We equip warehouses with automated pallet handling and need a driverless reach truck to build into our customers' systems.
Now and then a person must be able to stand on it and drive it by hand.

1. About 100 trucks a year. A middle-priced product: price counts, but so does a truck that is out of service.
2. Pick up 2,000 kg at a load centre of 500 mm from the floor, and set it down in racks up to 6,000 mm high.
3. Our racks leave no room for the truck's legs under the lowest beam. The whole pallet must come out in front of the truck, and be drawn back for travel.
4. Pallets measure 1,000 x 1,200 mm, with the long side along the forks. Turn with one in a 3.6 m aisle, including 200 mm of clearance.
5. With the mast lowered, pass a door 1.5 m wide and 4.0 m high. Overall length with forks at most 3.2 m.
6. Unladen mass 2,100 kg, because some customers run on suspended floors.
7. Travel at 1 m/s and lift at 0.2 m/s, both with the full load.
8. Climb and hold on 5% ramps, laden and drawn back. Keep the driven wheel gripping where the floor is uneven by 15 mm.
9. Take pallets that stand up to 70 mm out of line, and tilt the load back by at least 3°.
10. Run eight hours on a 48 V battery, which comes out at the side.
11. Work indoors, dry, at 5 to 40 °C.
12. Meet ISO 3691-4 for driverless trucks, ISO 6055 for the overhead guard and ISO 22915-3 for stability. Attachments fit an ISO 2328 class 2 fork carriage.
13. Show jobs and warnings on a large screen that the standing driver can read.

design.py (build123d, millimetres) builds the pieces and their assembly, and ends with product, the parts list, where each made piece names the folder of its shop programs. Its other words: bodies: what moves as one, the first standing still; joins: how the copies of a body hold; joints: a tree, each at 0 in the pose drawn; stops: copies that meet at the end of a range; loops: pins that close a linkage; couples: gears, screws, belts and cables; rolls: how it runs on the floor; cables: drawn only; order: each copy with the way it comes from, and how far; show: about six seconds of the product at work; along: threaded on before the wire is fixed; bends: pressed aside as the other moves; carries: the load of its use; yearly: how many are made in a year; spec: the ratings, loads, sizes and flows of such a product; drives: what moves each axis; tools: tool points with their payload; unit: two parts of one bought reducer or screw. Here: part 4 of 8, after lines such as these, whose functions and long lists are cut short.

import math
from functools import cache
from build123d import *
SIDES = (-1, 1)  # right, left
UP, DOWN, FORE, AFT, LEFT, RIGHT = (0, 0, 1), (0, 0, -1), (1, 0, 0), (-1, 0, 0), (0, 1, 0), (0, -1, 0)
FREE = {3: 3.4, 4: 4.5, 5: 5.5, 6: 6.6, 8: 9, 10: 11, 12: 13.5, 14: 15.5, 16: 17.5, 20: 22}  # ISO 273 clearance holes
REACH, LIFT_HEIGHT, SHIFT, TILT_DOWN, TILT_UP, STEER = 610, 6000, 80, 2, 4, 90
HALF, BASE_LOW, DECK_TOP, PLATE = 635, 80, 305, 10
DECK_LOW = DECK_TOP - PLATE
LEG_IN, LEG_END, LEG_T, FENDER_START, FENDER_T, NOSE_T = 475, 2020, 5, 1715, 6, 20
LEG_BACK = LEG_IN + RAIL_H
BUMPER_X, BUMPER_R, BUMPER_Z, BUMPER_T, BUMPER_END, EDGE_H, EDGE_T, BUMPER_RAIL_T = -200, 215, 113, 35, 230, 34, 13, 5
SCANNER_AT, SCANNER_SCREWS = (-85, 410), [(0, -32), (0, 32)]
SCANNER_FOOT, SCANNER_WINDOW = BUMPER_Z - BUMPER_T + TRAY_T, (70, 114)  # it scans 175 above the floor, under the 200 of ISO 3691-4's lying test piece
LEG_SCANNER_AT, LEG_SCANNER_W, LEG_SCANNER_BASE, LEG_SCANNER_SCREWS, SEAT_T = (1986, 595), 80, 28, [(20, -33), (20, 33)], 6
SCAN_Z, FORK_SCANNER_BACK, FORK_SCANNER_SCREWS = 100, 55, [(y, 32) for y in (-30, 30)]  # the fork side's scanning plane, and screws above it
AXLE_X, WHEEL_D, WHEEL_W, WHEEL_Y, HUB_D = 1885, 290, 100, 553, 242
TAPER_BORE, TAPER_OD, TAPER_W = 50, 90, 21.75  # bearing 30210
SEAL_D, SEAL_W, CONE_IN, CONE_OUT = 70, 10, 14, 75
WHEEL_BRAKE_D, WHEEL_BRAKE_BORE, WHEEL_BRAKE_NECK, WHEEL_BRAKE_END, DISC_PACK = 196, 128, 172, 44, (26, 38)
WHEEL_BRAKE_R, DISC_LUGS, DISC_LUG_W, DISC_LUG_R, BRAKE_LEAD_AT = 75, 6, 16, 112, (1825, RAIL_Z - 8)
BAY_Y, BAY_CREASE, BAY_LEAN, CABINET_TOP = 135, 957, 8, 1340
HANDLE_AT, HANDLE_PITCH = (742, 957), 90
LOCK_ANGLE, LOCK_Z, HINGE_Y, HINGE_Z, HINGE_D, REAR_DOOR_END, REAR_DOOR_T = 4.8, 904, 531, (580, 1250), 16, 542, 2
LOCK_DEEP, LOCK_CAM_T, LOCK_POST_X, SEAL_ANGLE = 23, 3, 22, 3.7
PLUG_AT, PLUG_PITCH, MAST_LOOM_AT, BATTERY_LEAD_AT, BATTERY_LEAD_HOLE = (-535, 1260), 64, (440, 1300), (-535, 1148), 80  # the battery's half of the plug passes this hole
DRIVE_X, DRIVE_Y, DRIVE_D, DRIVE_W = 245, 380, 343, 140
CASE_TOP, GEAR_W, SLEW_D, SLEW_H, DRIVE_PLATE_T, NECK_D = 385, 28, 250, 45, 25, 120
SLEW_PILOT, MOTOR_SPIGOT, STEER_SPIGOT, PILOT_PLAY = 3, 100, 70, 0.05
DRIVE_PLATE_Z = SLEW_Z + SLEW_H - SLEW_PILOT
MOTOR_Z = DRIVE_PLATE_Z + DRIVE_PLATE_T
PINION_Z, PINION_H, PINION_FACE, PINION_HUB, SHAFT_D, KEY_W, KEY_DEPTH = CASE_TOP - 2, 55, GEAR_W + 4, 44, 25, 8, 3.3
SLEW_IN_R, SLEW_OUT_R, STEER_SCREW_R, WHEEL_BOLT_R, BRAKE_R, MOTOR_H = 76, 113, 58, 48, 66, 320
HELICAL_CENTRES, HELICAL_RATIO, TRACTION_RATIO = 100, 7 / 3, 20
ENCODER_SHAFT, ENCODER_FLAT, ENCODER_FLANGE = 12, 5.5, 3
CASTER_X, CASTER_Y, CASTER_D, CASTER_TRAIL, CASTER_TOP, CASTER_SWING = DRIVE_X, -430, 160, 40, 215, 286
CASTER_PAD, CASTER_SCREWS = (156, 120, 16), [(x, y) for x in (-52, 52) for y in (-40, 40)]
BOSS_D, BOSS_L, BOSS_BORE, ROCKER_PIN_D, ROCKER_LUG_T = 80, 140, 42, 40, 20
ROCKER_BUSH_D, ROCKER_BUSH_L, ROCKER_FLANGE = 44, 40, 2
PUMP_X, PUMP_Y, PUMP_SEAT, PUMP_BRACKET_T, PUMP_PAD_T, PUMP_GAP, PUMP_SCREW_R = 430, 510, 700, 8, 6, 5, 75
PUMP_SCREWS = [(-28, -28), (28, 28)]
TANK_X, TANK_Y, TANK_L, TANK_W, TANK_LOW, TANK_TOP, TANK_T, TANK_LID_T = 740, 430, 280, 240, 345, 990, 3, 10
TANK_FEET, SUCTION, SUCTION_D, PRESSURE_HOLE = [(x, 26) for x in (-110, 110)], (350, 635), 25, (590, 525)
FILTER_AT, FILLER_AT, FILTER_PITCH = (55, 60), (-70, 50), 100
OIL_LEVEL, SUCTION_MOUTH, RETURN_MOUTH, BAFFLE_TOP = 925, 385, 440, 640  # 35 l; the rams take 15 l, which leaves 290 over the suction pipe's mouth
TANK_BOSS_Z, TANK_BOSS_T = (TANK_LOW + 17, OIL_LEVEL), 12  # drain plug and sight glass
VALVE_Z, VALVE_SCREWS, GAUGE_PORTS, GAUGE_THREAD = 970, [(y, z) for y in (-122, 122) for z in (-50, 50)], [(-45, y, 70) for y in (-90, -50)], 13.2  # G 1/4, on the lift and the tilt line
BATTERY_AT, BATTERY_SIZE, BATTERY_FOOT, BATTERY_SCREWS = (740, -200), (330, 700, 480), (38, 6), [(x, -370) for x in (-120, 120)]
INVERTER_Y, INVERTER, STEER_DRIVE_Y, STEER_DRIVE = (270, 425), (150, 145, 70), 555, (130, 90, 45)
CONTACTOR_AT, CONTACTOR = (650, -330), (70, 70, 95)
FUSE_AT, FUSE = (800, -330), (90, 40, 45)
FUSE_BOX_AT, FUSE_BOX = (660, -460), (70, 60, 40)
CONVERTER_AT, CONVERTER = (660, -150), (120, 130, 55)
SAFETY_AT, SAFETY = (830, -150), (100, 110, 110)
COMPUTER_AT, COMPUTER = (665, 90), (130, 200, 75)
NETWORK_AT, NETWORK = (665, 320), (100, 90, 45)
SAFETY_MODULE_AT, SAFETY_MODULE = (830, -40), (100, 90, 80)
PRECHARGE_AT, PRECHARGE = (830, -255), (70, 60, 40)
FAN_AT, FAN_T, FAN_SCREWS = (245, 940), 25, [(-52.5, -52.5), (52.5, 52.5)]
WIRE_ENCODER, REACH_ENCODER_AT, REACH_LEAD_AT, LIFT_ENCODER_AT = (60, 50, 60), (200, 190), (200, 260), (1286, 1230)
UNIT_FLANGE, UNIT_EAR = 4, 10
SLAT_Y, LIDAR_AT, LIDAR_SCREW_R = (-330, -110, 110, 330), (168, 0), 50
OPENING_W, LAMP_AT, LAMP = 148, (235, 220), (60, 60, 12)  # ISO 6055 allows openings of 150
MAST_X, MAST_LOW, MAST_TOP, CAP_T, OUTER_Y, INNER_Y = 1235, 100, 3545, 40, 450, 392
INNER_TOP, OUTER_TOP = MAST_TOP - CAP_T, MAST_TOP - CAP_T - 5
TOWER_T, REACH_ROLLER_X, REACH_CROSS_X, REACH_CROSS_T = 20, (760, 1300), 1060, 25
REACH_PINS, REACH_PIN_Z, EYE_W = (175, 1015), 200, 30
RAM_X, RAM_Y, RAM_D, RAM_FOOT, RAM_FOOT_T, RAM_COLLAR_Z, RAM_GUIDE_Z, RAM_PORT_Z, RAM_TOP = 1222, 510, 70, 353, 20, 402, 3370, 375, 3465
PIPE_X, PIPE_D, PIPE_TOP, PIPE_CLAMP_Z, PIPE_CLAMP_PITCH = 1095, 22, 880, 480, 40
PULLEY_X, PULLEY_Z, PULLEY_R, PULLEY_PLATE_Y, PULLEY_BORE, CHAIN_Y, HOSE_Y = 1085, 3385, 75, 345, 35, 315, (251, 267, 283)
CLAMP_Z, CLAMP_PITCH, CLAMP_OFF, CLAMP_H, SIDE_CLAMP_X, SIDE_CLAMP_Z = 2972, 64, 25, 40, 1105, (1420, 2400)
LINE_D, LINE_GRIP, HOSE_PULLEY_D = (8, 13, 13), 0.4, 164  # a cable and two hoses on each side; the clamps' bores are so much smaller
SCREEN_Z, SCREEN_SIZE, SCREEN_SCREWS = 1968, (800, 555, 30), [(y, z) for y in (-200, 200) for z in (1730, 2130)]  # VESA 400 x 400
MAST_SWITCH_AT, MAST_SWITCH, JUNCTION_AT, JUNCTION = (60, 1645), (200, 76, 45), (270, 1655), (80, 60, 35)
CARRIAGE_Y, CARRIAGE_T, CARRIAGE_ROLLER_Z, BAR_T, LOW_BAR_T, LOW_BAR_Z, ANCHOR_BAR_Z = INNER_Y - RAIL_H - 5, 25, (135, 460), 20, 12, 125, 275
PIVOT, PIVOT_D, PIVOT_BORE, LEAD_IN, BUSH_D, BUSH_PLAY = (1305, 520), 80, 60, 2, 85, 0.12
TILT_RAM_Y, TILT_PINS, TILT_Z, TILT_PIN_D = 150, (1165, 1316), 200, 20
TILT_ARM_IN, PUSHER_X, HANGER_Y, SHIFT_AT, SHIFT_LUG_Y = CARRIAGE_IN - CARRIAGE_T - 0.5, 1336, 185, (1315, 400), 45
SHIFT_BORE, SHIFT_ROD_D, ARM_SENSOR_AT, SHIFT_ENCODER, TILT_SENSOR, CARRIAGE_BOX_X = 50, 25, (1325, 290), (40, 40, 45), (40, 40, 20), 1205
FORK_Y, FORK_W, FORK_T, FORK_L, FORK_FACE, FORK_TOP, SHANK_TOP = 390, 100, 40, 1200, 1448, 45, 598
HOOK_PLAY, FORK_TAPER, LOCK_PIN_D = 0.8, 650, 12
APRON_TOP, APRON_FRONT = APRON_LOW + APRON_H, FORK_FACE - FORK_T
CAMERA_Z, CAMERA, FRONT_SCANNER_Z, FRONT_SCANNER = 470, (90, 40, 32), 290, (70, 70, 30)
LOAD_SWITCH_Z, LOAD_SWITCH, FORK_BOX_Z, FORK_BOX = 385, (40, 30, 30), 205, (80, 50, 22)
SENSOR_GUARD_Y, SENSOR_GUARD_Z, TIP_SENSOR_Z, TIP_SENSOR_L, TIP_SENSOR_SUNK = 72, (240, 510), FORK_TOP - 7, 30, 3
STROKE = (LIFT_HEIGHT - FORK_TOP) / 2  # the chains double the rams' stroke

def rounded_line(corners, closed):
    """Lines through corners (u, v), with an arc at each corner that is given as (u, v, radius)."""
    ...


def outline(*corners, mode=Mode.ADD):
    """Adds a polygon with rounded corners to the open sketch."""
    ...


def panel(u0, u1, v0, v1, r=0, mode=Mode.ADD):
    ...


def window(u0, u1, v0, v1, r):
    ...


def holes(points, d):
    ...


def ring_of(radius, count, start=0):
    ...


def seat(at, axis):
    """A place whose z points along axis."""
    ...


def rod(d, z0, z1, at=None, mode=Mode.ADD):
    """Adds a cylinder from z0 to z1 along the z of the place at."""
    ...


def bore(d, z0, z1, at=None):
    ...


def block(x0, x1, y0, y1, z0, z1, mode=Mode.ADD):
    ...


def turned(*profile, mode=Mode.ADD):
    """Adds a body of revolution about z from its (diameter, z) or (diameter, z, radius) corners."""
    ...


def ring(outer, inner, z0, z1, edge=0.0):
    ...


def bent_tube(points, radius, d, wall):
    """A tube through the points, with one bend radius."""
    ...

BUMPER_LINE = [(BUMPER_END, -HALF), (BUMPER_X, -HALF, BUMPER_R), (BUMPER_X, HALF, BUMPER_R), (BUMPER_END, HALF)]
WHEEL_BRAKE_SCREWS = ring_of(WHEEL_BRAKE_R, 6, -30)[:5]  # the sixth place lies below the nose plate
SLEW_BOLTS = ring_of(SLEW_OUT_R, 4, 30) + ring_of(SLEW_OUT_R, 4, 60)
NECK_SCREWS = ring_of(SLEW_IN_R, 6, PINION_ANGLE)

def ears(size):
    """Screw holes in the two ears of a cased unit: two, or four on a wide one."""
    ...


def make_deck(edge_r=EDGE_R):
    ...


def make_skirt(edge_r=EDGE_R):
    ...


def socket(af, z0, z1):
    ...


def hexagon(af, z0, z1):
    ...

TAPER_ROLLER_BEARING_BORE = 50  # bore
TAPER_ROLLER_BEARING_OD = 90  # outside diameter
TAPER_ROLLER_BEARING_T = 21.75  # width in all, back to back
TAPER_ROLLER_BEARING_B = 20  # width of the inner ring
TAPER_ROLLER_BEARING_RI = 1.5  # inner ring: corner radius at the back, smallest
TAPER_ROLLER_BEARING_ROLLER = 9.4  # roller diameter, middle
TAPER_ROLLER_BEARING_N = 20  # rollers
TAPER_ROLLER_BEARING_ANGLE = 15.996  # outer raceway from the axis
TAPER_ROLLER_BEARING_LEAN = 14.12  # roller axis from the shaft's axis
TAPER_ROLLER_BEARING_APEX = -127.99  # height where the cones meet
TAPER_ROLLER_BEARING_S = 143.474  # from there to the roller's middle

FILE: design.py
def make_taper_roller_bearing_inner_ring():
    half = math.radians(TAPER_ROLLER_BEARING_ANGLE - TAPER_ROLLER_BEARING_LEAN)  # the roller's own taper
    slope = math.tan(math.radians(TAPER_ROLLER_BEARING_LEAN) - half)
    long = 0.68 * TAPER_ROLLER_BEARING_B
    low, high = TAPER_ROLLER_BEARING_T - 0.87 * TAPER_ROLLER_BEARING_B, TAPER_ROLLER_BEARING_T - 0.19 * TAPER_ROLLER_BEARING_B  # the raceway lies between two ribs
    r_low, r_high = (low - TAPER_ROLLER_BEARING_APEX) * slope + 0.05, (high - TAPER_ROLLER_BEARING_APEX) * slope + 0.05
    cage = (TAPER_ROLLER_BEARING_BORE + TAPER_ROLLER_BEARING_OD) / 4 + 0.2 * TAPER_ROLLER_BEARING_ROLLER
    flare = 0.41 * TAPER_ROLLER_BEARING_B * math.tan(math.radians(TAPER_ROLLER_BEARING_LEAN))
    with BuildPart() as ring:
        with Locations((0, 0, (low + high) / 2)):
            Cone(cage - flare, cage + flare, 0.82 * TAPER_ROLLER_BEARING_B)
            Cone(cage - flare - 0.12 * TAPER_ROLLER_BEARING_ROLLER, cage + flare - 0.12 * TAPER_ROLLER_BEARING_ROLLER, 0.82 * TAPER_ROLLER_BEARING_B, mode=Mode.SUBTRACT)
        with Locations(*[Rot(0, 0, 360 * k / TAPER_ROLLER_BEARING_N) * Pos(0, 0, TAPER_ROLLER_BEARING_APEX) * Rot(0, TAPER_ROLLER_BEARING_LEAN, 0) * Pos(0, 0, TAPER_ROLLER_BEARING_S) for k in range(TAPER_ROLLER_BEARING_N)]):
            Cone((TAPER_ROLLER_BEARING_S - long / 2) * math.tan(half), (TAPER_ROLLER_BEARING_S + long / 2) * math.tan(half), long)
        with BuildSketch(Plane.XZ):
            Polygon((TAPER_ROLLER_BEARING_BORE / 2, TAPER_ROLLER_BEARING_T - TAPER_ROLLER_BEARING_B), (r_low + 0.12 * TAPER_ROLLER_BEARING_ROLLER, TAPER_ROLLER_BEARING_T - TAPER_ROLLER_BEARING_B), (r_low + 0.12 * TAPER_ROLLER_BEARING_ROLLER, low), (r_low, low), (r_high, high),
                    (r_high + 0.35 * TAPER_ROLLER_BEARING_ROLLER, high), (r_high + 0.35 * TAPER_ROLLER_BEARING_ROLLER, TAPER_ROLLER_BEARING_T), (TAPER_ROLLER_BEARING_BORE / 2, TAPER_ROLLER_BEARING_T), align=None)
        revolve(axis=Axis.Z)
        fillet(ring.edges().filter_by(GeomType.CIRCLE).group_by(Axis.Z)[-1].sort_by(SortBy.RADIUS)[0], TAPER_ROLLER_BEARING_RI)
    return ring.part


@cache
def make_hub_seal():
    with BuildPart() as part:
        turned((SEAL_D, 3), (SEAL_D + 4, 0), (TAPER_OD, 0), (TAPER_OD, SEAL_W), (TAPER_OD - 4, SEAL_W), (TAPER_OD - 4, 2.5), (SEAL_D + 6, 2.5), (SEAL_D + 3, 7), (SEAL_D, 7))
    return part.part


@cache
def make_axle_nut():  # KM6
    with BuildPart() as part:
        turned((30, 0), (45, 0), (45, 7), (30, 7))
        for x, y in ring_of(22.5, 4):
            block(x - 2.5, x + 2.5, y - 2.5, y + 2.5, 0, 7, Mode.SUBTRACT)
    return part.part


@cache
def make_wheel_brake():  # coil, springs and end plate, inside the load wheel
    with BuildPart() as part:
        face, (near, far) = LEG_BACK + NOSE_T - WHEEL_Y, DISC_PACK
        turned((WHEEL_BRAKE_BORE, face), (WHEEL_BRAKE_D, face), (WHEEL_BRAKE_D, near - 0.05), (WHEEL_BRAKE_NECK, near - 0.05), (WHEEL_BRAKE_NECK, far + 0.05), (WHEEL_BRAKE_D, far + 0.05),
               (WHEEL_BRAKE_D, WHEEL_BRAKE_END), (WHEEL_BRAKE_BORE, WHEEL_BRAKE_END))
        for at in WHEEL_BRAKE_SCREWS:
            bore(FREE[8], face, WHEEL_BRAKE_END, Pos(*at))
    return part.part


@cache
def make_wheel_brake_discs():
    with BuildPart() as part:
        with BuildSketch(Plane.XY.offset(DISC_PACK[0])):
            Circle(DISC_LUG_R - 8)
            with PolarLocations(DISC_LUG_R - 5, DISC_LUGS):
                Rectangle(10, DISC_LUG_W)
            holes([(0, 0)], WHEEL_BRAKE_NECK + 0.1)
        extrude(amount=DISC_PACK[1] - DISC_PACK[0])
    return part.part


@cache
def make_bush():
    with BuildPart() as part:
        end, d = CARRIAGE_T / 2, PIVOT_D + BUSH_PLAY
        half = [(d, end - 0.5), (d + 1, end), (BUSH_D - 1, end), (BUSH_D, end - 0.5)]
        turned(*half, *[(c[0], -c[1]) for c in half[::-1]])
    return part.part


@cache
def make_rocker_bush():
    with BuildPart() as part:
        end, d = ROCKER_FLANGE - ROCKER_BUSH_L, ROCKER_PIN_D
        turned((d, end), (ROCKER_BUSH_D - 1, end), (ROCKER_BUSH_D, end + 1), (ROCKER_BUSH_D, 0), (53, 0), (53, ROCKER_FLANGE), (d + 2, ROCKER_FLANGE), (d, ROCKER_FLANGE - 1))
    return part.part


@cache
def make_caster_plate():
    with BuildPart() as part:
        with BuildSketch(Plane.XY.offset(CASTER_TOP)):
            RectangleRounded(135, 110, 12)
            holes(CASTER_SCREWS, 10)
        extrude(amount=-12)
        turned((0, CASTER_TOP - 12), (36, CASTER_TOP - 12), (36, 184), (60, 184), (60, 176), (0, 176))
    return part.part


@cache
def make_caster_fork():
    with BuildPart() as part:
        turned((0, 168), (96, 168), (96, CASTER_TOP - 12.05), (36.1, CASTER_TOP - 12.05), (36.1, 184.05), (60.1, 184.05), (60.1, 175.95), (0, 175.95))
        with BuildSketch(Plane.XZ):
            outline((40, 169), (-45, 169), (-CASTER_TRAIL - 30, CASTER_D / 2 - 30, 22), (-CASTER_TRAIL + 25, CASTER_D / 2 - 30, 22))
        extrude(amount=14.5, both=True)
        bore(25.1, -20, 20, seat((-CASTER_TRAIL, 0, CASTER_D / 2), LEFT))
    return part.part


@cache
def make_caster_wheels():
    with BuildPart() as part:
        half = [(0, 58), (110, 58), (120, 65), (CASTER_D, 65, 6), (CASTER_D, 15, 6), (25, 15)]
        turned(*half, *[(c[0], -c[1], *c[2:]) for c in half[::-1]])
    return part.part


AXLE_Z = DRIVE_D / 2
ON_OUTPUT = seat((0, 0, AXLE_Z), LEFT)


@cache
def make_gearbox_case():
    with BuildPart() as part:
        lay = Pos(0, HELICAL_CENTRES)
        rod(230, 346, CASE_TOP)
        rod(158, 346, CASE_TOP, lay)
        rod(NECK_D, CASE_TOP, DRIVE_PLATE_Z - 6)
        block(-62, 62, 78, 150, AXLE_Z, 352)
        rod(204, 78, 150, ON_OUTPUT)
        rod(120, 38, 78, ON_OUTPUT)
        bore(60.1, 349.9, 365.1)
        bore(45.1, 365, 410)
        bore(60.1, 409.9, DRIVE_PLATE_Z)
        bore(141, 349.9, 366.1, lay)
        bore(20.1, AXLE_Z + 60, 356, lay)
        bore(182, 110.9, 128.1, ON_OUTPUT)
        bore(50.1, 30, 142, ON_OUTPUT)
        for at in NECK_SCREWS:
            bore(10, CASE_TOP - 16, CASE_TOP, Pos(*at))
    return part.part

@cache
def make_gearbox_input():
    with BuildPart() as part:
        turned((0, 350), (59.5, 350), (59.5, 365), (45, 365), (45, 410), (60, 410), (60, 440), (SHAFT_D, 440), (SHAFT_D, 400), (0, 400))
        block(0, SHAFT_D / 2 + KEY_DEPTH, -KEY_W / 2, KEY_W / 2, 400, 440, Mode.SUBTRACT)
    return part.part


@cache
def make_gearbox_layshaft():
    with BuildPart() as part:
        turned((0, AXLE_Z + 65), (20, AXLE_Z + 65), (20, 350), (139.5, 350), (139.5, 366), (0, 366))
    return part.part


@cache
def make_gearbox_output():
    with BuildPart() as part:
        turned((0, 6), (60, 6), (60, 20), (130, 20), (130, 37), (50, 37), (50, 111), (180, 111), (180, 128), (50, 128), (50, 140), (0, 140))
        for at in ring_of(WHEEL_BOLT_R, 5):
            bore(12, 20, 37, Pos(*at))
    return part.part


@cache
def make_drive_wheel():
    with BuildPart() as part:
        w = DRIVE_W / 2
        turned((60, 8), (250, 8), (250, -w), (DRIVE_D - 50, -w), (DRIVE_D, 4 - w, 10), (DRIVE_D, w - 4, 10), (DRIVE_D - 50, w), (250, w), (250, 20), (60, 20))
        for at in ring_of(WHEEL_BOLT_R, 5):
            bore(FREE[12], 0, 21, Pos(*at))
    return part.part


@cache
def make_slewing_inner_ring():
    with BuildPart() as part:
        turned((NECK_D, 0), (186, 0), (186, 14), (198, 21), (186, 28), (186, SLEW_H - 5), (NECK_D, SLEW_H - 5))
        for at in NECK_SCREWS:
            bore(FREE[10], 0, SLEW_H, Pos(*at))
            bore(18, 24, SLEW_H, Pos(*at))
    return part.part


@cache
def make_slewing_outer_ring():
    with BuildPart() as part:
        turned((186.1, 5), (SLEW_D, 5), (SLEW_D, SLEW_H - 0.5), (SLEW_D - 1, SLEW_H), (186.1, SLEW_H), (186.1, 28), (198.1, 21), (186.1, 14))
        for at in SLEW_BOLTS:
            bore(10, SLEW_H - 28, SLEW_H, Pos(*at))
    return part.part


def motor_frame(d, high, rods):
    """Adds an induction motor's outside: a plain stack, a slotted end shield and four tie rods."""
    turned((0, 0), (d + 6, 0), (d + 6, 30), (d, 30), (d, high - 75), (d + 16, high - 75), (d + 16, high - 8), (d, high), (0, high))
    for k in range(20):
        if k % 5:
            add(Rot(0, 0, rods + 18 * k) * Solid.make_box(10, 12, 44, Plane((d / 2 + 1, -6, high - 58))), mode=Mode.SUBTRACT)
    for at in ring_of(d / 2 + 7, 4, rods):
        rod(7, 20, high - 70, Pos(*at))
        rod(18, high - 75, high - 58, Pos(*at))
        rod(18, 12, 30, Pos(*at))


@cache
def make_traction_stator():
    with BuildPart() as part:
        motor_frame(190, MOTOR_H, 45)
        rod(MOTOR_SPIGOT - PILOT_PLAY, -6, 0)
        for at in ring_of(SLEW_OUT_R, 4):
            rod(24, 0, 14, Pos(*at))
            rod(24, 0, 14, Pos(0.87 * at[0], 0.87 * at[1]))
            bore(FREE[10], 0, 14, Pos(*at))
        block(-25, 25, -125, -90, MOTOR_H - 150, MOTOR_H - 90)  # terminal box
        bore(110.8, 49.95, 230.05)
        bore(SHAFT_D + 0.06, -6, MOTOR_H)
        for at in ring_of(BRAKE_R, 3, 90):
            bore(6, MOTOR_H - 14, MOTOR_H, Pos(*at))
    return part.part


@cache
def make_traction_rotor():
    with BuildPart() as part:
        turned((0, -76), (SHAFT_D - 2, -76), (SHAFT_D, -75), (SHAFT_D, 50), (110, 50), (110, 230), (SHAFT_D, 230), (SHAFT_D, MOTOR_H + 27), (SHAFT_D - 2, MOTOR_H + 28),
               (ENCODER_SHAFT, MOTOR_H + 28), (ENCODER_SHAFT, MOTOR_H + 81), (ENCODER_SHAFT - 2, MOTOR_H + 82), (0, MOTOR_H + 82))
        block(ENCODER_FLAT, ENCODER_SHAFT, -ENCODER_SHAFT, ENCODER_SHAFT, MOTOR_H + 50, MOTOR_H + 82, Mode.SUBTRACT)
        for z in (-72, MOTOR_H + 3):  # keys
            block(0, SHAFT_D / 2 + 3, 0.03 - KEY_W / 2, KEY_W / 2 - 0.03, z, z + 22)
    return part.part


SPRING_BRAKE_OD = 148  # coil body's diameter
SPRING_BRAKE_L = 54.9  # length from the mounting face
SPRING_BRAKE_PCD = 132  # circle of the three mounting screws
SPRING_BRAKE_HOLE = 6.4  # hole for a mounting screw
SPRING_BRAKE_SLEEVE = 11  # diameter of the spacer sleeves round the screws
SPRING_BRAKE_FLANGE = 0  # thickness of the steel flange on z = 0; 0 if the disc rubs on the machine's own face
SPRING_BRAKE_DISC = 10  # friction disc's thickness
SPRING_BRAKE_PLATE = 8  # armature plate's thickness
SPRING_BRAKE_GAP = 0.3  # air gap when braked
SPRING_BRAKE_BORE = 25  # hub's bore, H7
SPRING_BRAKE_KEY = 8  # keyway's width
SPRING_BRAKE_KH = 3.3  # keyway's depth in the hub
SPRING_BRAKE_HUB = 42  # hub's outer diameter
SPRING_BRAKE_HL = 25  # hub's length
SPRING_BRAKE_WIRE = 1.8  # lead's outer diameter


def spring_brake_helper(d, low, high):
    """Upright round bars where the three screws pass."""
    with BuildPart() as bars:
        with Locations(*[(SPRING_BRAKE_PCD / 2 * math.cos(math.radians(a)), SPRING_BRAKE_PCD / 2 * math.sin(math.radians(a)), (low + high) / 2) for a in (90, 210, 330)]):
            Cylinder(d / 2, high - low)
    return bars.part


def make_spring_brake_body():
    low = SPRING_BRAKE_FLANGE + SPRING_BRAKE_DISC + SPRING_BRAKE_PLATE + SPRING_BRAKE_GAP
    with BuildPart() as body:
        with Locations((0, 0, (low + SPRING_BRAKE_L) / 2)):
            Cylinder(SPRING_BRAKE_OD / 2, SPRING_BRAKE_L - low)
        chamfer(body.edges().group_by(Axis.Z)[-1], 0.01 * SPRING_BRAKE_OD)
        with Locations((0, 0, SPRING_BRAKE_L)):
            Cylinder(SPRING_BRAKE_PCD * 0.36, 1.6, mode=Mode.SUBTRACT)  # shallow recess on the back
        add(spring_brake_helper(SPRING_BRAKE_SLEEVE, 0, low + 1))
        if SPRING_BRAKE_FLANGE:
            with Locations((0, 0, SPRING_BRAKE_FLANGE / 2)):
                Cylinder(SPRING_BRAKE_OD / 2, SPRING_BRAKE_FLANGE)
        with Locations((0, 0, SPRING_BRAKE_L / 2)):
            Cylinder(SPRING_BRAKE_HUB / 2 + 0.5, SPRING_BRAKE_L, mode=Mode.SUBTRACT)
        add(spring_brake_helper(SPRING_BRAKE_HOLE, 0, SPRING_BRAKE_L), mode=Mode.SUBTRACT)
        with Locations((0, -SPRING_BRAKE_OD / 2, low + 0.3 * (SPRING_BRAKE_L - low))):
            Box(2 * SPRING_BRAKE_WIRE + 1, 6, SPRING_BRAKE_WIRE + 1, mode=Mode.SUBTRACT)  # where the leads come out
    return body.part


def make_spring_brake_plate():
    low = SPRING_BRAKE_FLANGE + SPRING_BRAKE_DISC
    with BuildPart() as plate:
        with Locations((0, 0, low + SPRING_BRAKE_PLATE / 2)):
            Cylinder(SPRING_BRAKE_OD / 2 - 0.5, SPRING_BRAKE_PLATE)
            Cylinder(SPRING_BRAKE_HUB / 2 + 0.5, SPRING_BRAKE_PLATE, mode=Mode.SUBTRACT)
        add(spring_brake_helper(SPRING_BRAKE_SLEEVE + 0.4, low, low + SPRING_BRAKE_PLATE), mode=Mode.SUBTRACT)  # it slides on the sleeves
    return plate.part


def make_spring_brake_rotor():
    with BuildPart() as rotor:
        with Locations((0, 0, SPRING_BRAKE_FLANGE + SPRING_BRAKE_DISC / 2)):
            Cylinder((SPRING_BRAKE_PCD - SPRING_BRAKE_SLEEVE) / 2 - 1, SPRING_BRAKE_DISC)
        with Locations((0, 0, SPRING_BRAKE_FLANGE + SPRING_BRAKE_HL / 2)):
            Cylinder(SPRING_BRAKE_HUB / 2, SPRING_BRAKE_HL)
            Cylinder(SPRING_BRAKE_BORE / 2, SPRING_BRAKE_HL, mode=Mode.SUBTRACT)
            Box(SPRING_BRAKE_KEY, SPRING_BRAKE_BORE / 2 + SPRING_BRAKE_KH, SPRING_BRAKE_HL, align=(Align.CENTER, Align.MIN, Align.CENTER), mode=Mode.SUBTRACT)
    return rotor.part


def make_spring_brake_leads():
    low = SPRING_BRAKE_FLANGE + SPRING_BRAKE_DISC + SPRING_BRAKE_PLATE + SPRING_BRAKE_GAP
    with BuildPart() as leads:  # the first 15 mm of about 300
        with Locations(*[Location((x, -SPRING_BRAKE_OD / 2 - 6, low + 0.3 * (SPRING_BRAKE_L - low)), (90, 0, 0)) for x in (-0.55 * SPRING_BRAKE_WIRE, 0.55 * SPRING_BRAKE_WIRE)]):
            Cylinder(SPRING_BRAKE_WIRE / 2, 17.5)
    return leads.part


@cache
def make_speed_encoder():  # its flange goes under the brake's screws
    with BuildPart() as part:
        turned((24.1, 0), (144, 0), (144, ENCODER_FLANGE), (58, ENCODER_FLANGE), (58, 38, 3), (0, 38), (0, 30.05), (36.1, 30.05), (36.1, 21.95), (24.1, 21.95))
        for at in ring_of(BRAKE_R, 3, 90):
            bore(FREE[6], 0, ENCODER_FLANGE, Pos(*at))
    return part.part


@cache
def make_speed_encoder_hub():  # driven by the flat on the motor's shaft
    with BuildPart() as part:
        turned((ENCODER_SHAFT, 1), (24, 1), (24, 22), (36, 22), (36, 30), (ENCODER_SHAFT, 30))
        block(ENCODER_FLAT, 8, -4, 4, 1, 30)
    return part.part


@cache
def make_steering_motor():
    with BuildPart() as part:
        with BuildSketch():
            RectangleRounded(100, 100, 9)
            holes(ring_of(STEER_SCREW_R, 4, 45), FREE[8])
        extrude(amount=10)
        ribs = [c for z in (210, 232, 254) for c in ((100, z), (92, z), (92, z + 9), (100, z + 9))]
        turned((0, -8), (STEER_SPIGOT - PILOT_PLAY, -8), (STEER_SPIGOT - PILOT_PLAY, 0), (88, 0), (88, 95), (96, 95), (96, 195), (100, 195), *ribs, (100, 280), (70, 285), (70, 310), (0, 310))
        bore(32.06, -8, 20)
        bore(60.1, 19.95, 40.05)
    return part.part


@cache
def make_steering_shaft():
    with BuildPart() as part:
        end, collar = PINION_Z + 1 - MOTOR_Z, PINION_Z + PINION_H - MOTOR_Z
        turned((0, end), (SHAFT_D - 2, end), (SHAFT_D - 0.03, end + 1), (SHAFT_D - 0.03, collar), (32, collar), (32, 20), (60, 20), (60, 40), (0, 40))
        block(0, SHAFT_D / 2 + 3, 0.03 - KEY_W / 2, KEY_W / 2 - 0.03, end + 6, collar - 6)
        bore(8, end, end + 20)
    return part.part


@cache
def make_pump_motor():
    with BuildPart() as part:
        motor_frame(170, 305, 0)
        bore(50, 0, 6)
        for at in ring_of(PUMP_SCREW_R, 4, 45):
            bore(10, 0, 20, Pos(*at))
        for at in PUMP_SCREWS:
            bore(8, 0, 18, Pos(*at))
    return part.part


@cache
def make_gear_pump():
    with BuildPart() as part:
        rod(100, -16, 0)
        rod(49.9, 0, 5)
        with BuildSketch(Plane.XY.offset(-16)):
            RectangleRounded(80, 80, 14)
        extrude(amount=-94)
        rod(36, 0, 52, seat((0, 0, SUCTION[1] - PUMP_SEAT - PUMP_GAP), RIGHT))
        rod(26, -122, -100)
        for at in PUMP_SCREWS:
            bore(FREE[8], -110, 0, Pos(*at))
    return part.part


@cache
def make_oil_filter():
    with BuildPart() as part:
        mouth = RETURN_MOUTH - TANK_TOP - TANK_LID_T
        turned((0, -150), (30, -150), (30, mouth), (34, mouth), (34, -150), (70, -150), (70, 0), (84, 0), (84, 48), (92, 48), (92, 58), (60, 68), (0, 68))
        with BuildSketch():
            SlotCenterToCenter(FILTER_PITCH, 24)
            holes([(s * FILTER_PITCH / 2, 0) for s in SIDES], FREE[8])
        extrude(amount=8)
        rod(30, 0, 60, seat((0, 0, 28), RIGHT))
    return part.part


@cache
def make_filler_cap():
    with BuildPart() as part:
        turned((0, -10), (24, -10), (24, 0), (36, 0), (36, 20), (62, 22), (62, 48, 6), (0, 48))
    return part.part


@cache
def make_drain_plug():  # DIN 908
    with BuildPart() as part:
        turned((0, -TANK_BOSS_T), (24, -TANK_BOSS_T), (24, 0), (29, 0), (29, 4), (0, 4))
        socket(12, -4, 4)
    return part.part


@cache
def make_sight_glass():
    with BuildPart() as part:
        hexagon(30, 0, 8)
        rod(24, -10, 0)
        bore(18, 6, 8)
    return part.part


VALVE_PORTS = [(y, 24) for y in (-80, -50, 50, 80)] + [(y, -22) for y in (-72, -18, 18, 72)]


@cache
def make_valve_block():
    with BuildPart() as part:
        block(-90, 0, -140, 140, -70, 70)
        for y in (-105, -35, 35, 105):
            for z in (-32, 32):
                rod(40, 90, 160, seat((0, y, z), AFT))  # coils
        for y, z in VALVE_PORTS:
            rod(22, 0, 18, seat((0, y, z), FORE))
        for z in (-30, 58):
            rod(24, 140, 160, seat((-45, 0, z), LEFT))
        for y, z in VALVE_SCREWS:
            bore(8, -18, 0, seat((0, y, z), FORE))
        for at in GAUGE_PORTS:
            bore(GAUGE_THREAD, -15, 0, Pos(*at))
    return part.part


@cache
def make_pressure_transducer():  # on the rams' side of the valves: the lift's gives the load's weight, the tilt's its moment
    with BuildPart() as part:
        hexagon(22, 0, 12)
        turned((0, -12), (GAUGE_THREAD, -12), (GAUGE_THREAD, 0), (21, 0), (21, 48), (12, 50), (12, 60), (0, 60))
    return part.part


@cache
def make_battery():
    with BuildPart() as part:
        x, y, z = (v / 2 for v in BATTERY_SIZE)
        with BuildSketch():
            RectangleRounded(2 * x, 2 * y, 10)
        extrude(amount=2 * z - 25)
        block(-x - 3, x + 3, -y - 3, y + 3, 2 * z - 25, 2 * z)
        block(-x + 20, x - 20, -y - BATTERY_FOOT[0], y + BATTERY_FOOT[0], 0, BATTERY_FOOT[1])
        block(-50, 50, -y + 20, -y + 130, 2 * z, 2 * z + 45)  # management box
        for s in SIDES:
            block(-x + 30, -x + 100, s * y - 3, s * y + 3, 2 * z, 2 * z + 60)
            bore(32, -5, 5, seat((-x + 65, s * y, 2 * z + 32), LEFT))
        for at in BATTERY_SCREWS:
            bore(FREE[10], 0, 6, Pos(*at))
    return part.part


def cased(size, fins=0, studs=0, plugs=0, rows=1):
    """A cased unit on its two ears, with cooling fins, terminal studs or plug sockets on top."""
    l, w, h = size
    with BuildPart() as part:
        with BuildSketch():
            RectangleRounded(l + 4 * UNIT_EAR, w, 4)
            holes(ears(size), FREE[6])
        extrude(amount=UNIT_FLANGE)
        with BuildSketch():
            RectangleRounded(l, w, 6)
        extrude(amount=h)
        for k in range(fins):
            y = (k + 1) * w / (fins + 1) - w / 2
            block(-l / 2 + 8, l / 2 - 34, y - 3, y + 3, h - 10, h, Mode.SUBTRACT)
        for k in range(studs):
            rod(14, h, h + 10, Pos(-l / 4, (k + 0.5) * w / studs - w / 2))
        for k in range(plugs * rows):
            rod(16, h, h + 10, Pos(l / 2 - 16 - 30 * (k // plugs), (k % plugs + 0.5) * w / plugs - w / 2))
    return part.part


@cache
def make_inverter():
    return cased(INVERTER, studs=5, plugs=4)


@cache
def make_steering_drive():
    return cased(STEER_DRIVE, studs=3, plugs=3)


@cache
def make_contactor():
    return cased(CONTACTOR, studs=2, plugs=1)


@cache
def make_main_fuse():
    return cased(FUSE, studs=1, plugs=1)


@cache
def make_fuse_box():
    return cased(FUSE_BOX, plugs=2, rows=2)


@cache
def make_converter():
    return cased(CONVERTER, fins=7, studs=2, plugs=7)


@cache
def make_safety_controller():
    return cased(SAFETY, plugs=5, rows=3)


@cache
def make_safety_module():
    return cased(SAFETY_MODULE, plugs=4, rows=3)


@cache
def make_precharge_unit():
    return cased(PRECHARGE, plugs=3, rows=2)


@cache
def make_fork_box():  # its sockets are on its edges
    return cased(FORK_BOX)


@cache
def make_load_switch():
    with BuildPart() as part:
        add(cased(LOAD_SWITCH))
        bore(18, LOAD_SWITCH[2] - 2, LOAD_SWITCH[2])
    return part.part


@cache
def make_tip_sensor():  # looks out through the pallet at beams and loads in the rack
    with BuildPart() as part:
        rod(8, -TIP_SENSOR_L, 0)
        socket(4, -2, 0)
    return part.part


@cache
def make_leg_scanner():  # sees ahead of its load wheel and back along the truck's flank; its lead leaves underneath
    with BuildPart() as part:
        with BuildSketch():
            RectangleRounded(LEG_SCANNER_W, LEG_SCANNER_W, 8)
            holes(LEG_SCANNER_SCREWS, FREE[5])
        extrude(amount=LEG_SCANNER_BASE)
        turned((0, LEG_SCANNER_BASE), (52, LEG_SCANNER_BASE), (64, 68), (66, 68), (66, 80, 4), (0, 80))
    return part.part


@cache
def make_computer():
    return cased(COMPUTER, fins=12, plugs=9)


@cache
def make_network_unit():
    return cased(NETWORK, plugs=4)


@cache
def make_wire_encoder():
    return cased(WIRE_ENCODER, plugs=1)


@cache
def make_junction_box():
    return cased(JUNCTION, plugs=3, rows=2)


@cache
def make_mast_switch():
    return cased(MAST_SWITCH, plugs=2, rows=2)


@cache
def make_shift_encoder():
    return cased(SHIFT_ENCODER, plugs=1)


@cache
def make_tilt_sensor():
    return cased(TILT_SENSOR, plugs=1)


@cache
def make_warning_lamp():  # under the canopy
    with BuildPart() as part:
        add(cased(LAMP))
        turned((0, LAMP[2]), (56, LAMP[2]), (52, 32, 12), (0, 32))
    return part.part


@cache
def make_fork_scanner():  # hangs head down on the cross member, and looks out between the legs under mast and load
    with BuildPart() as part:
        back = -FORK_SCANNER_BACK
        turned((0, -30), (66, -30), (92, 15), (0, 15))
        with BuildSketch(Plane.XY.offset(15)):
            outline((back, -53, 4), (53, -53, 50), (53, 53, 50), (back, 53, 4))
        extrude(amount=35)
        block(back, -30, -25, 25, -30, 15)
        for y, z in FORK_SCANNER_SCREWS:
            bore(6, 0, 12, seat((back, y, z), FORE))
    return part.part


@cache
def make_pallet_camera():
    with BuildPart() as part:
        add(cased(CAMERA))
        for x in (-28, 0, 28):
            bore(16, CAMERA[2] - 3, CAMERA[2], Pos(x, 0))
    return part.part


@cache
def make_front_scanner():
    with BuildPart() as part:
        add(cased(FRONT_SCANNER))
        block(-40, 40, -10, 10, 20, 40, Mode.SUBTRACT)
        rod(28, -10, 10, seat((0, 0, 16), LEFT))
    return part.part


@cache
def make_fan():
    with BuildPart() as part:
        with BuildSketch():
            RectangleRounded(120, 120, 6)
            holes([(0, 0)], 114)
            holes(FAN_SCREWS, FREE[4])
        extrude(amount=FAN_T)
        rod(44, 2, FAN_T)
        block(-58, 58, -3, 3, FAN_T - 3, FAN_T)
        for k in range(7):
            add(Rot(0, 0, 360 * k / 7) * Pos(36, 0, 11) * Rot(35, 0, 0) * Solid.make_box(34, 22, 1.5, Plane((-17, -11, -0.75))))
    return part.part


@cache
def make_fan_guard():
    with BuildPart() as part:
        with BuildSketch():
            RectangleRounded(120, 120, 6)
            for r in range(57, 20, -9):
                Circle(r, mode=Mode.SUBTRACT)
                Circle(r - 7)
            Rectangle(118, 4)
            Rectangle(4, 118)
            holes(FAN_SCREWS, FREE[4])
        extrude(amount=1)
    return part.part


@cache
def make_rear_scanner():
    with BuildPart() as part:
        with BuildSketch():
            outline((-55, -52, 48), (52, -52, 6), (52, 52, 6), (-55, 52, 48))
        extrude(amount=152)
        block(-60, 25, -60, 60, *SCANNER_WINDOW, Mode.SUBTRACT)
        block(-60, -42, -30, 30, 42, 56, Mode.SUBTRACT)
        for at in SCANNER_SCREWS:
            bore(6, 0, 12, Pos(*at))
    return part.part


@cache
def make_scanner_window():
    with BuildPart() as part:
        low, high = SCANNER_WINDOW
        turned((0, low), (92, low), (66, high), (0, high))
        block(31, 60, -60, 60, low, high, Mode.SUBTRACT)
    return part.part


@cache
def make_lidar_body():
    with BuildPart() as part:
        turned((0, 0), (150, 0), (146, 40, 60), (118, 122, 6), (0, 122))
        for at in ring_of(LIDAR_SCREW_R, 3):
            bore(6, 0, 14, Pos(*at))
    return part.part


@cache
def make_lidar_head():
    with BuildPart() as part:
        turned((0, 122), (92, 122), (82, 175, 6), (0, 175))
    return part.part


@cache
def make_contact_edge():
    with BuildPart() as part:
        with BuildSketch(Plane.YZ.offset(BUMPER_END)) as section:
            y = -HALF - BUMPER_RAIL_T
            outline((y, 0), (y - EDGE_T, 0, 9), (y - EDGE_T, -EDGE_H, 9), (y, -EDGE_H))
        sweep(section.sketch, rounded_line(BUMPER_LINE, False))
    return part.part


@cache
def make_screen():
    with BuildPart() as part:
        w, h, t = SCREEN_SIZE
        with BuildSketch(Plane.YZ):
            RectangleRounded(w, h, 8)
        extrude(amount=-t)
        block(-t, 1.5 - t, 12 - w / 2, w / 2 - 12, 12 - h / 2, h / 2 - 12, Mode.SUBTRACT)
        for y, z in SCREEN_SCREWS:
            bore(8, -14, 0, seat((0, y, z - SCREEN_Z), FORE))
    return part.part


@cache
def edge_bush(hole):
    with BuildPart() as part:
        turned((hole - 5, -6), (hole - 1, -6), (hole, -5), (hole, 0), (hole + 8, 0), (hole + 8, 2), (hole - 3, 2), (hole - 5, 1))
    return part.part


def edge_trim(u0, u1, v0, v1, r):
    """An angle of rubber round a window in the plate below z = 0."""
    with BuildPart() as part:
        for grow, deep in ((4, 2), (0, -6)):
            with BuildSketch():
                panel(u0 - grow, u1 + grow, v0 - grow, v1 + grow, r + grow)
                window(u0 + 2, u1 - 2, v0 + 2, v1 - 2, r - 2)
            extrude(amount=deep)
    return part.part


@cache
def make_door_seal():  # drawn at its free thickness; the cabinet post squeezes it to 14
    with BuildPart() as part:
        block(0, 19, -8, 8, DECK_TOP + 15, CABINET_TOP - 40)
    return part.part


@cache
def hose_clamp(z0, z1, length=84, pitch=CLAMP_PITCH):
    """One half of a clamp that squeezes a cable and two hoses."""
    with BuildPart() as part:
        block(-length / 2, length / 2, -20, 20, z0, z1)
        for y, d in zip(HOSE_Y, LINE_D):
            bore(d - LINE_GRIP, -21, 21, seat((y - HOSE_Y[1], 0, CLAMP_OFF), LEFT))
        for s in SIDES:
            bore(FREE[5], 0, CLAMP_H, Pos(s * pitch / 2, 0))
    return part.part


@cache
def make_knob_insert():
    return ring(10, 8, -12.7, 0, 0.3)


@cache
def make_hub_insert():
    return ring(7, 5, -9.5, 0, 0.3)


@cache
def make_display():
    with BuildPart() as part:
        with BuildSketch():
            outline((-112, -48, 14), (112, -48, 14), (86, 50, 45), (-86, 50, 45))
        extrude(amount=7)
        chamfer(part.faces().sort_by(Axis.Z)[-1].edges(), 2)
        with BuildSketch(Plane.XY.offset(7)):  # the glass lies in a bezel
            outline((-102, -40, 8), (102, -40, 8), (80, 42, 37), (-80, 42, 37))
        extrude(amount=-2, mode=Mode.SUBTRACT)
        rod(22, -18, 0)
    return part.part


def panel_body(collar, high, below, deep):
    """Adds a control's housing: its collar on the panel at z = 0, an M22 neck, and its works below."""
    turned((0, -deep), (below, -deep), (below, -16), (22, -16), (22, 0), (collar, 0), (collar, high - 2), (collar - 4, high), (0, high))


@cache
def make_lever_base():
    with BuildPart() as part:
        panel_body(38, 12, 20, 45)
        for s in SIDES:
            block(-12, 12, *sorted((s * 6.1, s * 13)), 10, 42)
        rod(6, -8, 8, seat((0, 0, 28), LEFT))
    return part.part


def lever(high, knob):
    with BuildPart() as part:
        rod(24, -6, 6, seat((0, 0, 28), LEFT))
        turned((0, 36), (11, 36), (11, 44), (24, 48), (20, 78), (9, 84), (9, high - 55), (knob * 0.6, high - 50), (knob, high, knob / 5), (0, high))
        bore(6.1, -7, 7, seat((0, 0, 28), LEFT))
    return part.part


@cache
def make_lever():
    return lever(160, 30)


@cache
def make_direction_lever():
    return lever(140, 12)


@cache
def make_stop_button():
    with BuildPart() as part:
        panel_body(40, 14, 21, 60)
        turned((0, 14), (26, 14), (26, 26), (70, 30, 3), (70, 62, 12), (0, 66))
    return part.part


@cache
def make_key_switch():
    with BuildPart() as part:
        panel_body(48, 12, 20, 40)
        block(-14, 14, -2.5, 2.5, 12, 42)
    return part.part


@cache
def make_wheel_sensor():
    with BuildPart() as part:
        panel_body(150, 10, 21, 40)
        turned((148, 0), (186, 0), (186, 3), (180, 7), (170, 7), (164, 3), (148, 3))  # the trim ring round the wheel
        bore(12.06, -20, 10)
        bore(16.1, -20.05, -11.95)
    return part.part


@cache
def make_wheel_spindle():
    with BuildPart() as part:
        turned((0, -20), (16, -20), (16, -12), (12, -12), (12, 38), (0, 38))
        block(5, 7, -7, 7, 14, 38, Mode.SUBTRACT)
    return part.part


@cache
def make_wheel_knob():
    with BuildPart() as part:
        turned((0, -18), (8, -18), (8, 0), (22, 0), (24, 14), (58, 26, 12), (52, 66, 18), (0, 68))
    return part.part


@cache
def make_pedal_base():
    with BuildPart() as part:
        with BuildSketch():
            RectangleRounded(124, 104, 12)
        extrude(amount=6)
        for s in SIDES:
            bore(FREE[6], 0, 6, Pos(s * 40, 0))
        turned((0, 6), (40, 6), (40, 22), (20.1, 22), (20.1, 18.05), (30.1, 18.05), (30.1, 8), (0, 8))
    return part.part


@cache
def make_pedal():
    with BuildPart() as part:
        with BuildSketch(Plane.XY.offset(28)):
            RectangleRounded(128, 108, 40)
            holes([(s * 40, 0) for s in SIDES], 12)
        extrude(amount=9)
        turned((0, 14), (30, 14), (30, 18), (20, 18), (20, 28), (0, 28))
    return part.part


@cache
def make_lock_body():
    with BuildPart() as part:
        turned((14.06, 4), (26, 4), (30, 2), (30, 0), (22, 0), (22, 0.05 - LOCK_DEEP), (14.06, 0.05 - LOCK_DEEP))
    return part.part


@cache
def make_lock_spindle():
    with BuildPart() as part:
        turned((0, 6), (18, 6), (18, 4.05), (14, 4.05), (14, -LOCK_DEEP), (0, -LOCK_DEEP))
        block(-4, 4, -4, 4, -LOCK_DEEP - 2.8, -LOCK_DEEP)
        bore(6, -LOCK_DEEP - 3, -8)
        block(-1.5, 1.5, -6, 6, 4.5, 6, Mode.SUBTRACT)
    return part.part


@cache
def make_hinge_pin_half():
    with BuildPart() as part:
        turned((0, -50), (6, -50), (HINGE_D, -40), (HINGE_D, 0), (9, 0), (9, 28), (0, 28))
    return part.part


@cache
def make_hinge_cup_half():
    with BuildPart() as part:
        turned((9.1, 0), (HINGE_D, 0), (HINGE_D, 40), (6, 50), (0, 50), (0, 30), (9.1, 30))
    return part.part


@cache
def make_handle_holder():
    with BuildPart() as part:
        with BuildSketch():
            RectangleRounded(124, 22, 4)
        extrude(amount=20)
        for s in SIDES:
            bore(6, 0, 12, Pos(s * HANDLE_PITCH / 2, 0))
            bore(10.2, 52, 63, seat((0, 0, 12), (s, 0, 0)))
    return part.part


@cache
def make_handle_bail():
    return bent_tube([(-53, 0, 12), (-82, 0, 12), (-82, -75, 12), (82, -75, 12), (82, 0, 12), (53, 0, 12)], 18, 10, 4)


@cache
def make_door_knob():
    with BuildPart() as part:
        turned((0, -14), (10, -14), (10, 0), (34, 0), (34, 10, 4), (0, 10))
        socket(8, 4, 10)
    return part.part


@cache
def make_battery_plug():
    with BuildPart() as part:
        with BuildSketch():
            RectangleRounded(44, PLUG_PITCH + 22, 6)
            holes([(0, s * PLUG_PITCH / 2) for s in SIDES], FREE[6])
        extrude(amount=5)
        with BuildSketch():
            RectangleRounded(44, 50, 6)
        extrude(amount=125)
    return part.part


def cylinder(bore_d, rod_d, tube_d, pin, neck, length, stroke_at, eye):
    """Barrel and rod of a double-acting cylinder along z, rear pin at the origin; the piston stands at stroke_at."""
    pin_at, (tube0, tube1), piston = seat((0, 0, 0), LEFT), neck, 18
    with BuildPart() as barrel:
        turned((0, tube0), (tube_d, tube0), (tube_d, tube1), (rod_d + 0.06, tube1), (rod_d + 0.06, stroke_at[2] + piston), (bore_d, stroke_at[2] + piston), (bore_d, stroke_at[0]), (0, stroke_at[0]))
        rod(eye, -EYE_W / 2, EYE_W / 2, pin_at)
        block(-eye / 2 + 3, eye / 2 - 3, -EYE_W / 2, EYE_W / 2, 0, tube0 + 1)
        bore(pin, -20, 20, pin_at)
    with BuildPart() as plunger:
        z = stroke_at[1]
        turned((0, z), (bore_d - 0.06, z), (bore_d - 0.06, z + piston), (rod_d, z + piston), (rod_d, length - pin / 2 - 2), (0, length - pin / 2 - 2))
        rod(eye, -EYE_W / 2, EYE_W / 2, Pos(0, 0, length) * pin_at)
        bore(pin, -20, 20, Pos(0, 0, length) * pin_at)
    return barrel.part, plunger.part


@cache
def reach_cylinder():
    return cylinder(50, 30, 60, 25, (30, 790), REACH_PINS[1] - REACH_PINS[0], (70, 70, 70 + REACH), 50)


TILT_ARM = PIVOT[1] - TILT_Z
TILT_IN, TILT_OUT = TILT_ARM * math.sin(math.radians(TILT_DOWN)), TILT_ARM * math.sin(math.radians(TILT_UP))


@cache
def tilt_cylinder():
    return cylinder(50, 28, 62, TILT_PIN_D, (27, 118), TILT_PINS[1] - TILT_PINS[0], (37, 37.1 + TILT_IN, 37.2 + TILT_IN + TILT_OUT), 36)


@cache
def make_shift_barrel():
    with BuildPart() as part:
        tube, gland, head = SHIFT_BORE + 10, SHIFT_ROD_D + 0.06, 46 + 2 * SHIFT
        turned((12, 0), (tube, 0), (tube, 232), (gland, 232), (gland, head), (SHIFT_BORE, head), (SHIFT_BORE, 26), (0, 26), (0, 20), (12, 20))
    return part.part


@cache
def make_shift_rod():
    with BuildPart() as part:
        end, piston = TILT_ARM_IN + SHIFT_LUG_Y, SHIFT_BORE - 0.06
        turned((0, 26 + SHIFT), (piston, 26 + SHIFT), (piston, 46 + SHIFT), (SHIFT_ROD_D, 46 + SHIFT), (SHIFT_ROD_D, end), (12, end), (12, end - 24), (0, end - 24))
    return part.part


@cache
def make_lift_barrel():
    with BuildPart() as part:
        top = RAM_TOP - RAM_FOOT
        turned((12, 0), (RAM_D, 0), (RAM_D, top), (50.06, top), (50.06, 85 + STROKE), (56, 85 + STROKE), (56, 45), (0, 45), (0, 18), (12, 18))
        bore(21, 15, 40, seat((0, 0, RAM_PORT_Z - RAM_FOOT), AFT))
        block(-40, -33, -20, 20, 0, 44, Mode.SUBTRACT)
    return part.part


@cache
def make_lift_rod():
    with BuildPart() as part:
        top = INNER_TOP - RAM_FOOT
        turned((0, 45), (55.94, 45), (55.94, 85), (50, 85), (50, top), (12, top), (12, top - 26), (0, top - 26))
    return part.part


@cache
def make_ram_fitting():  # burst valve with a cutting-ring union
    with BuildPart() as part:
        hexagon(32, 0, 26)
        rod(21, -14, 0)
        bore(14, -14, 26)
        bore(PIPE_D, 12, 26)
    return part.part


@cache
def make_pipe_clamp():  # DIN 3015
    with BuildPart() as part:
        high = RAM_Y - OUTER_Y - TOWER_T
        block(-29, 29, -15, 15, 0, high + 18)
        bore(PIPE_D, -16, 16, seat((0, 0, high), LEFT))
        for s in SIDES:
            bore(FREE[6], 0, 60, Pos(s * PIPE_CLAMP_PITCH / 2, 0))
    return part.part

@cache
def chain_anchor(length):
    with BuildPart() as part:
        turned((0, -length), (16, -length), (16, 0), (26, 0), (26, 40), (0, 40))
        for y in (-7.5, 2.5):
            block(-14, 14, y, y + 5, 14, 40, Mode.SUBTRACT)
        bore(6, -14, 14, seat((0, 0, 29), LEFT))
    return part.part


@cache
def make_fork_lock():
    with BuildPart() as part:
        nose = APRON_TOP - 9 - SHANK_TOP
        turned((0, nose), (LOCK_PIN_D - 2, nose), (LOCK_PIN_D, nose + 1), (LOCK_PIN_D, -24), (16, -24), (16, 0), (21, 0), (21, 8), (10, 8), (10, 27), (24, 29), (24, 35), (0, 37))
    return part.part


if __name__ == "__main__":
    assembly = Compound(children=[
        Pos(0, 0, DECK_LOW) * make_deck(),  # Deck-1
        Pos(0, 0, BASE_LOW) * make_skirt(),  # Skirt-1
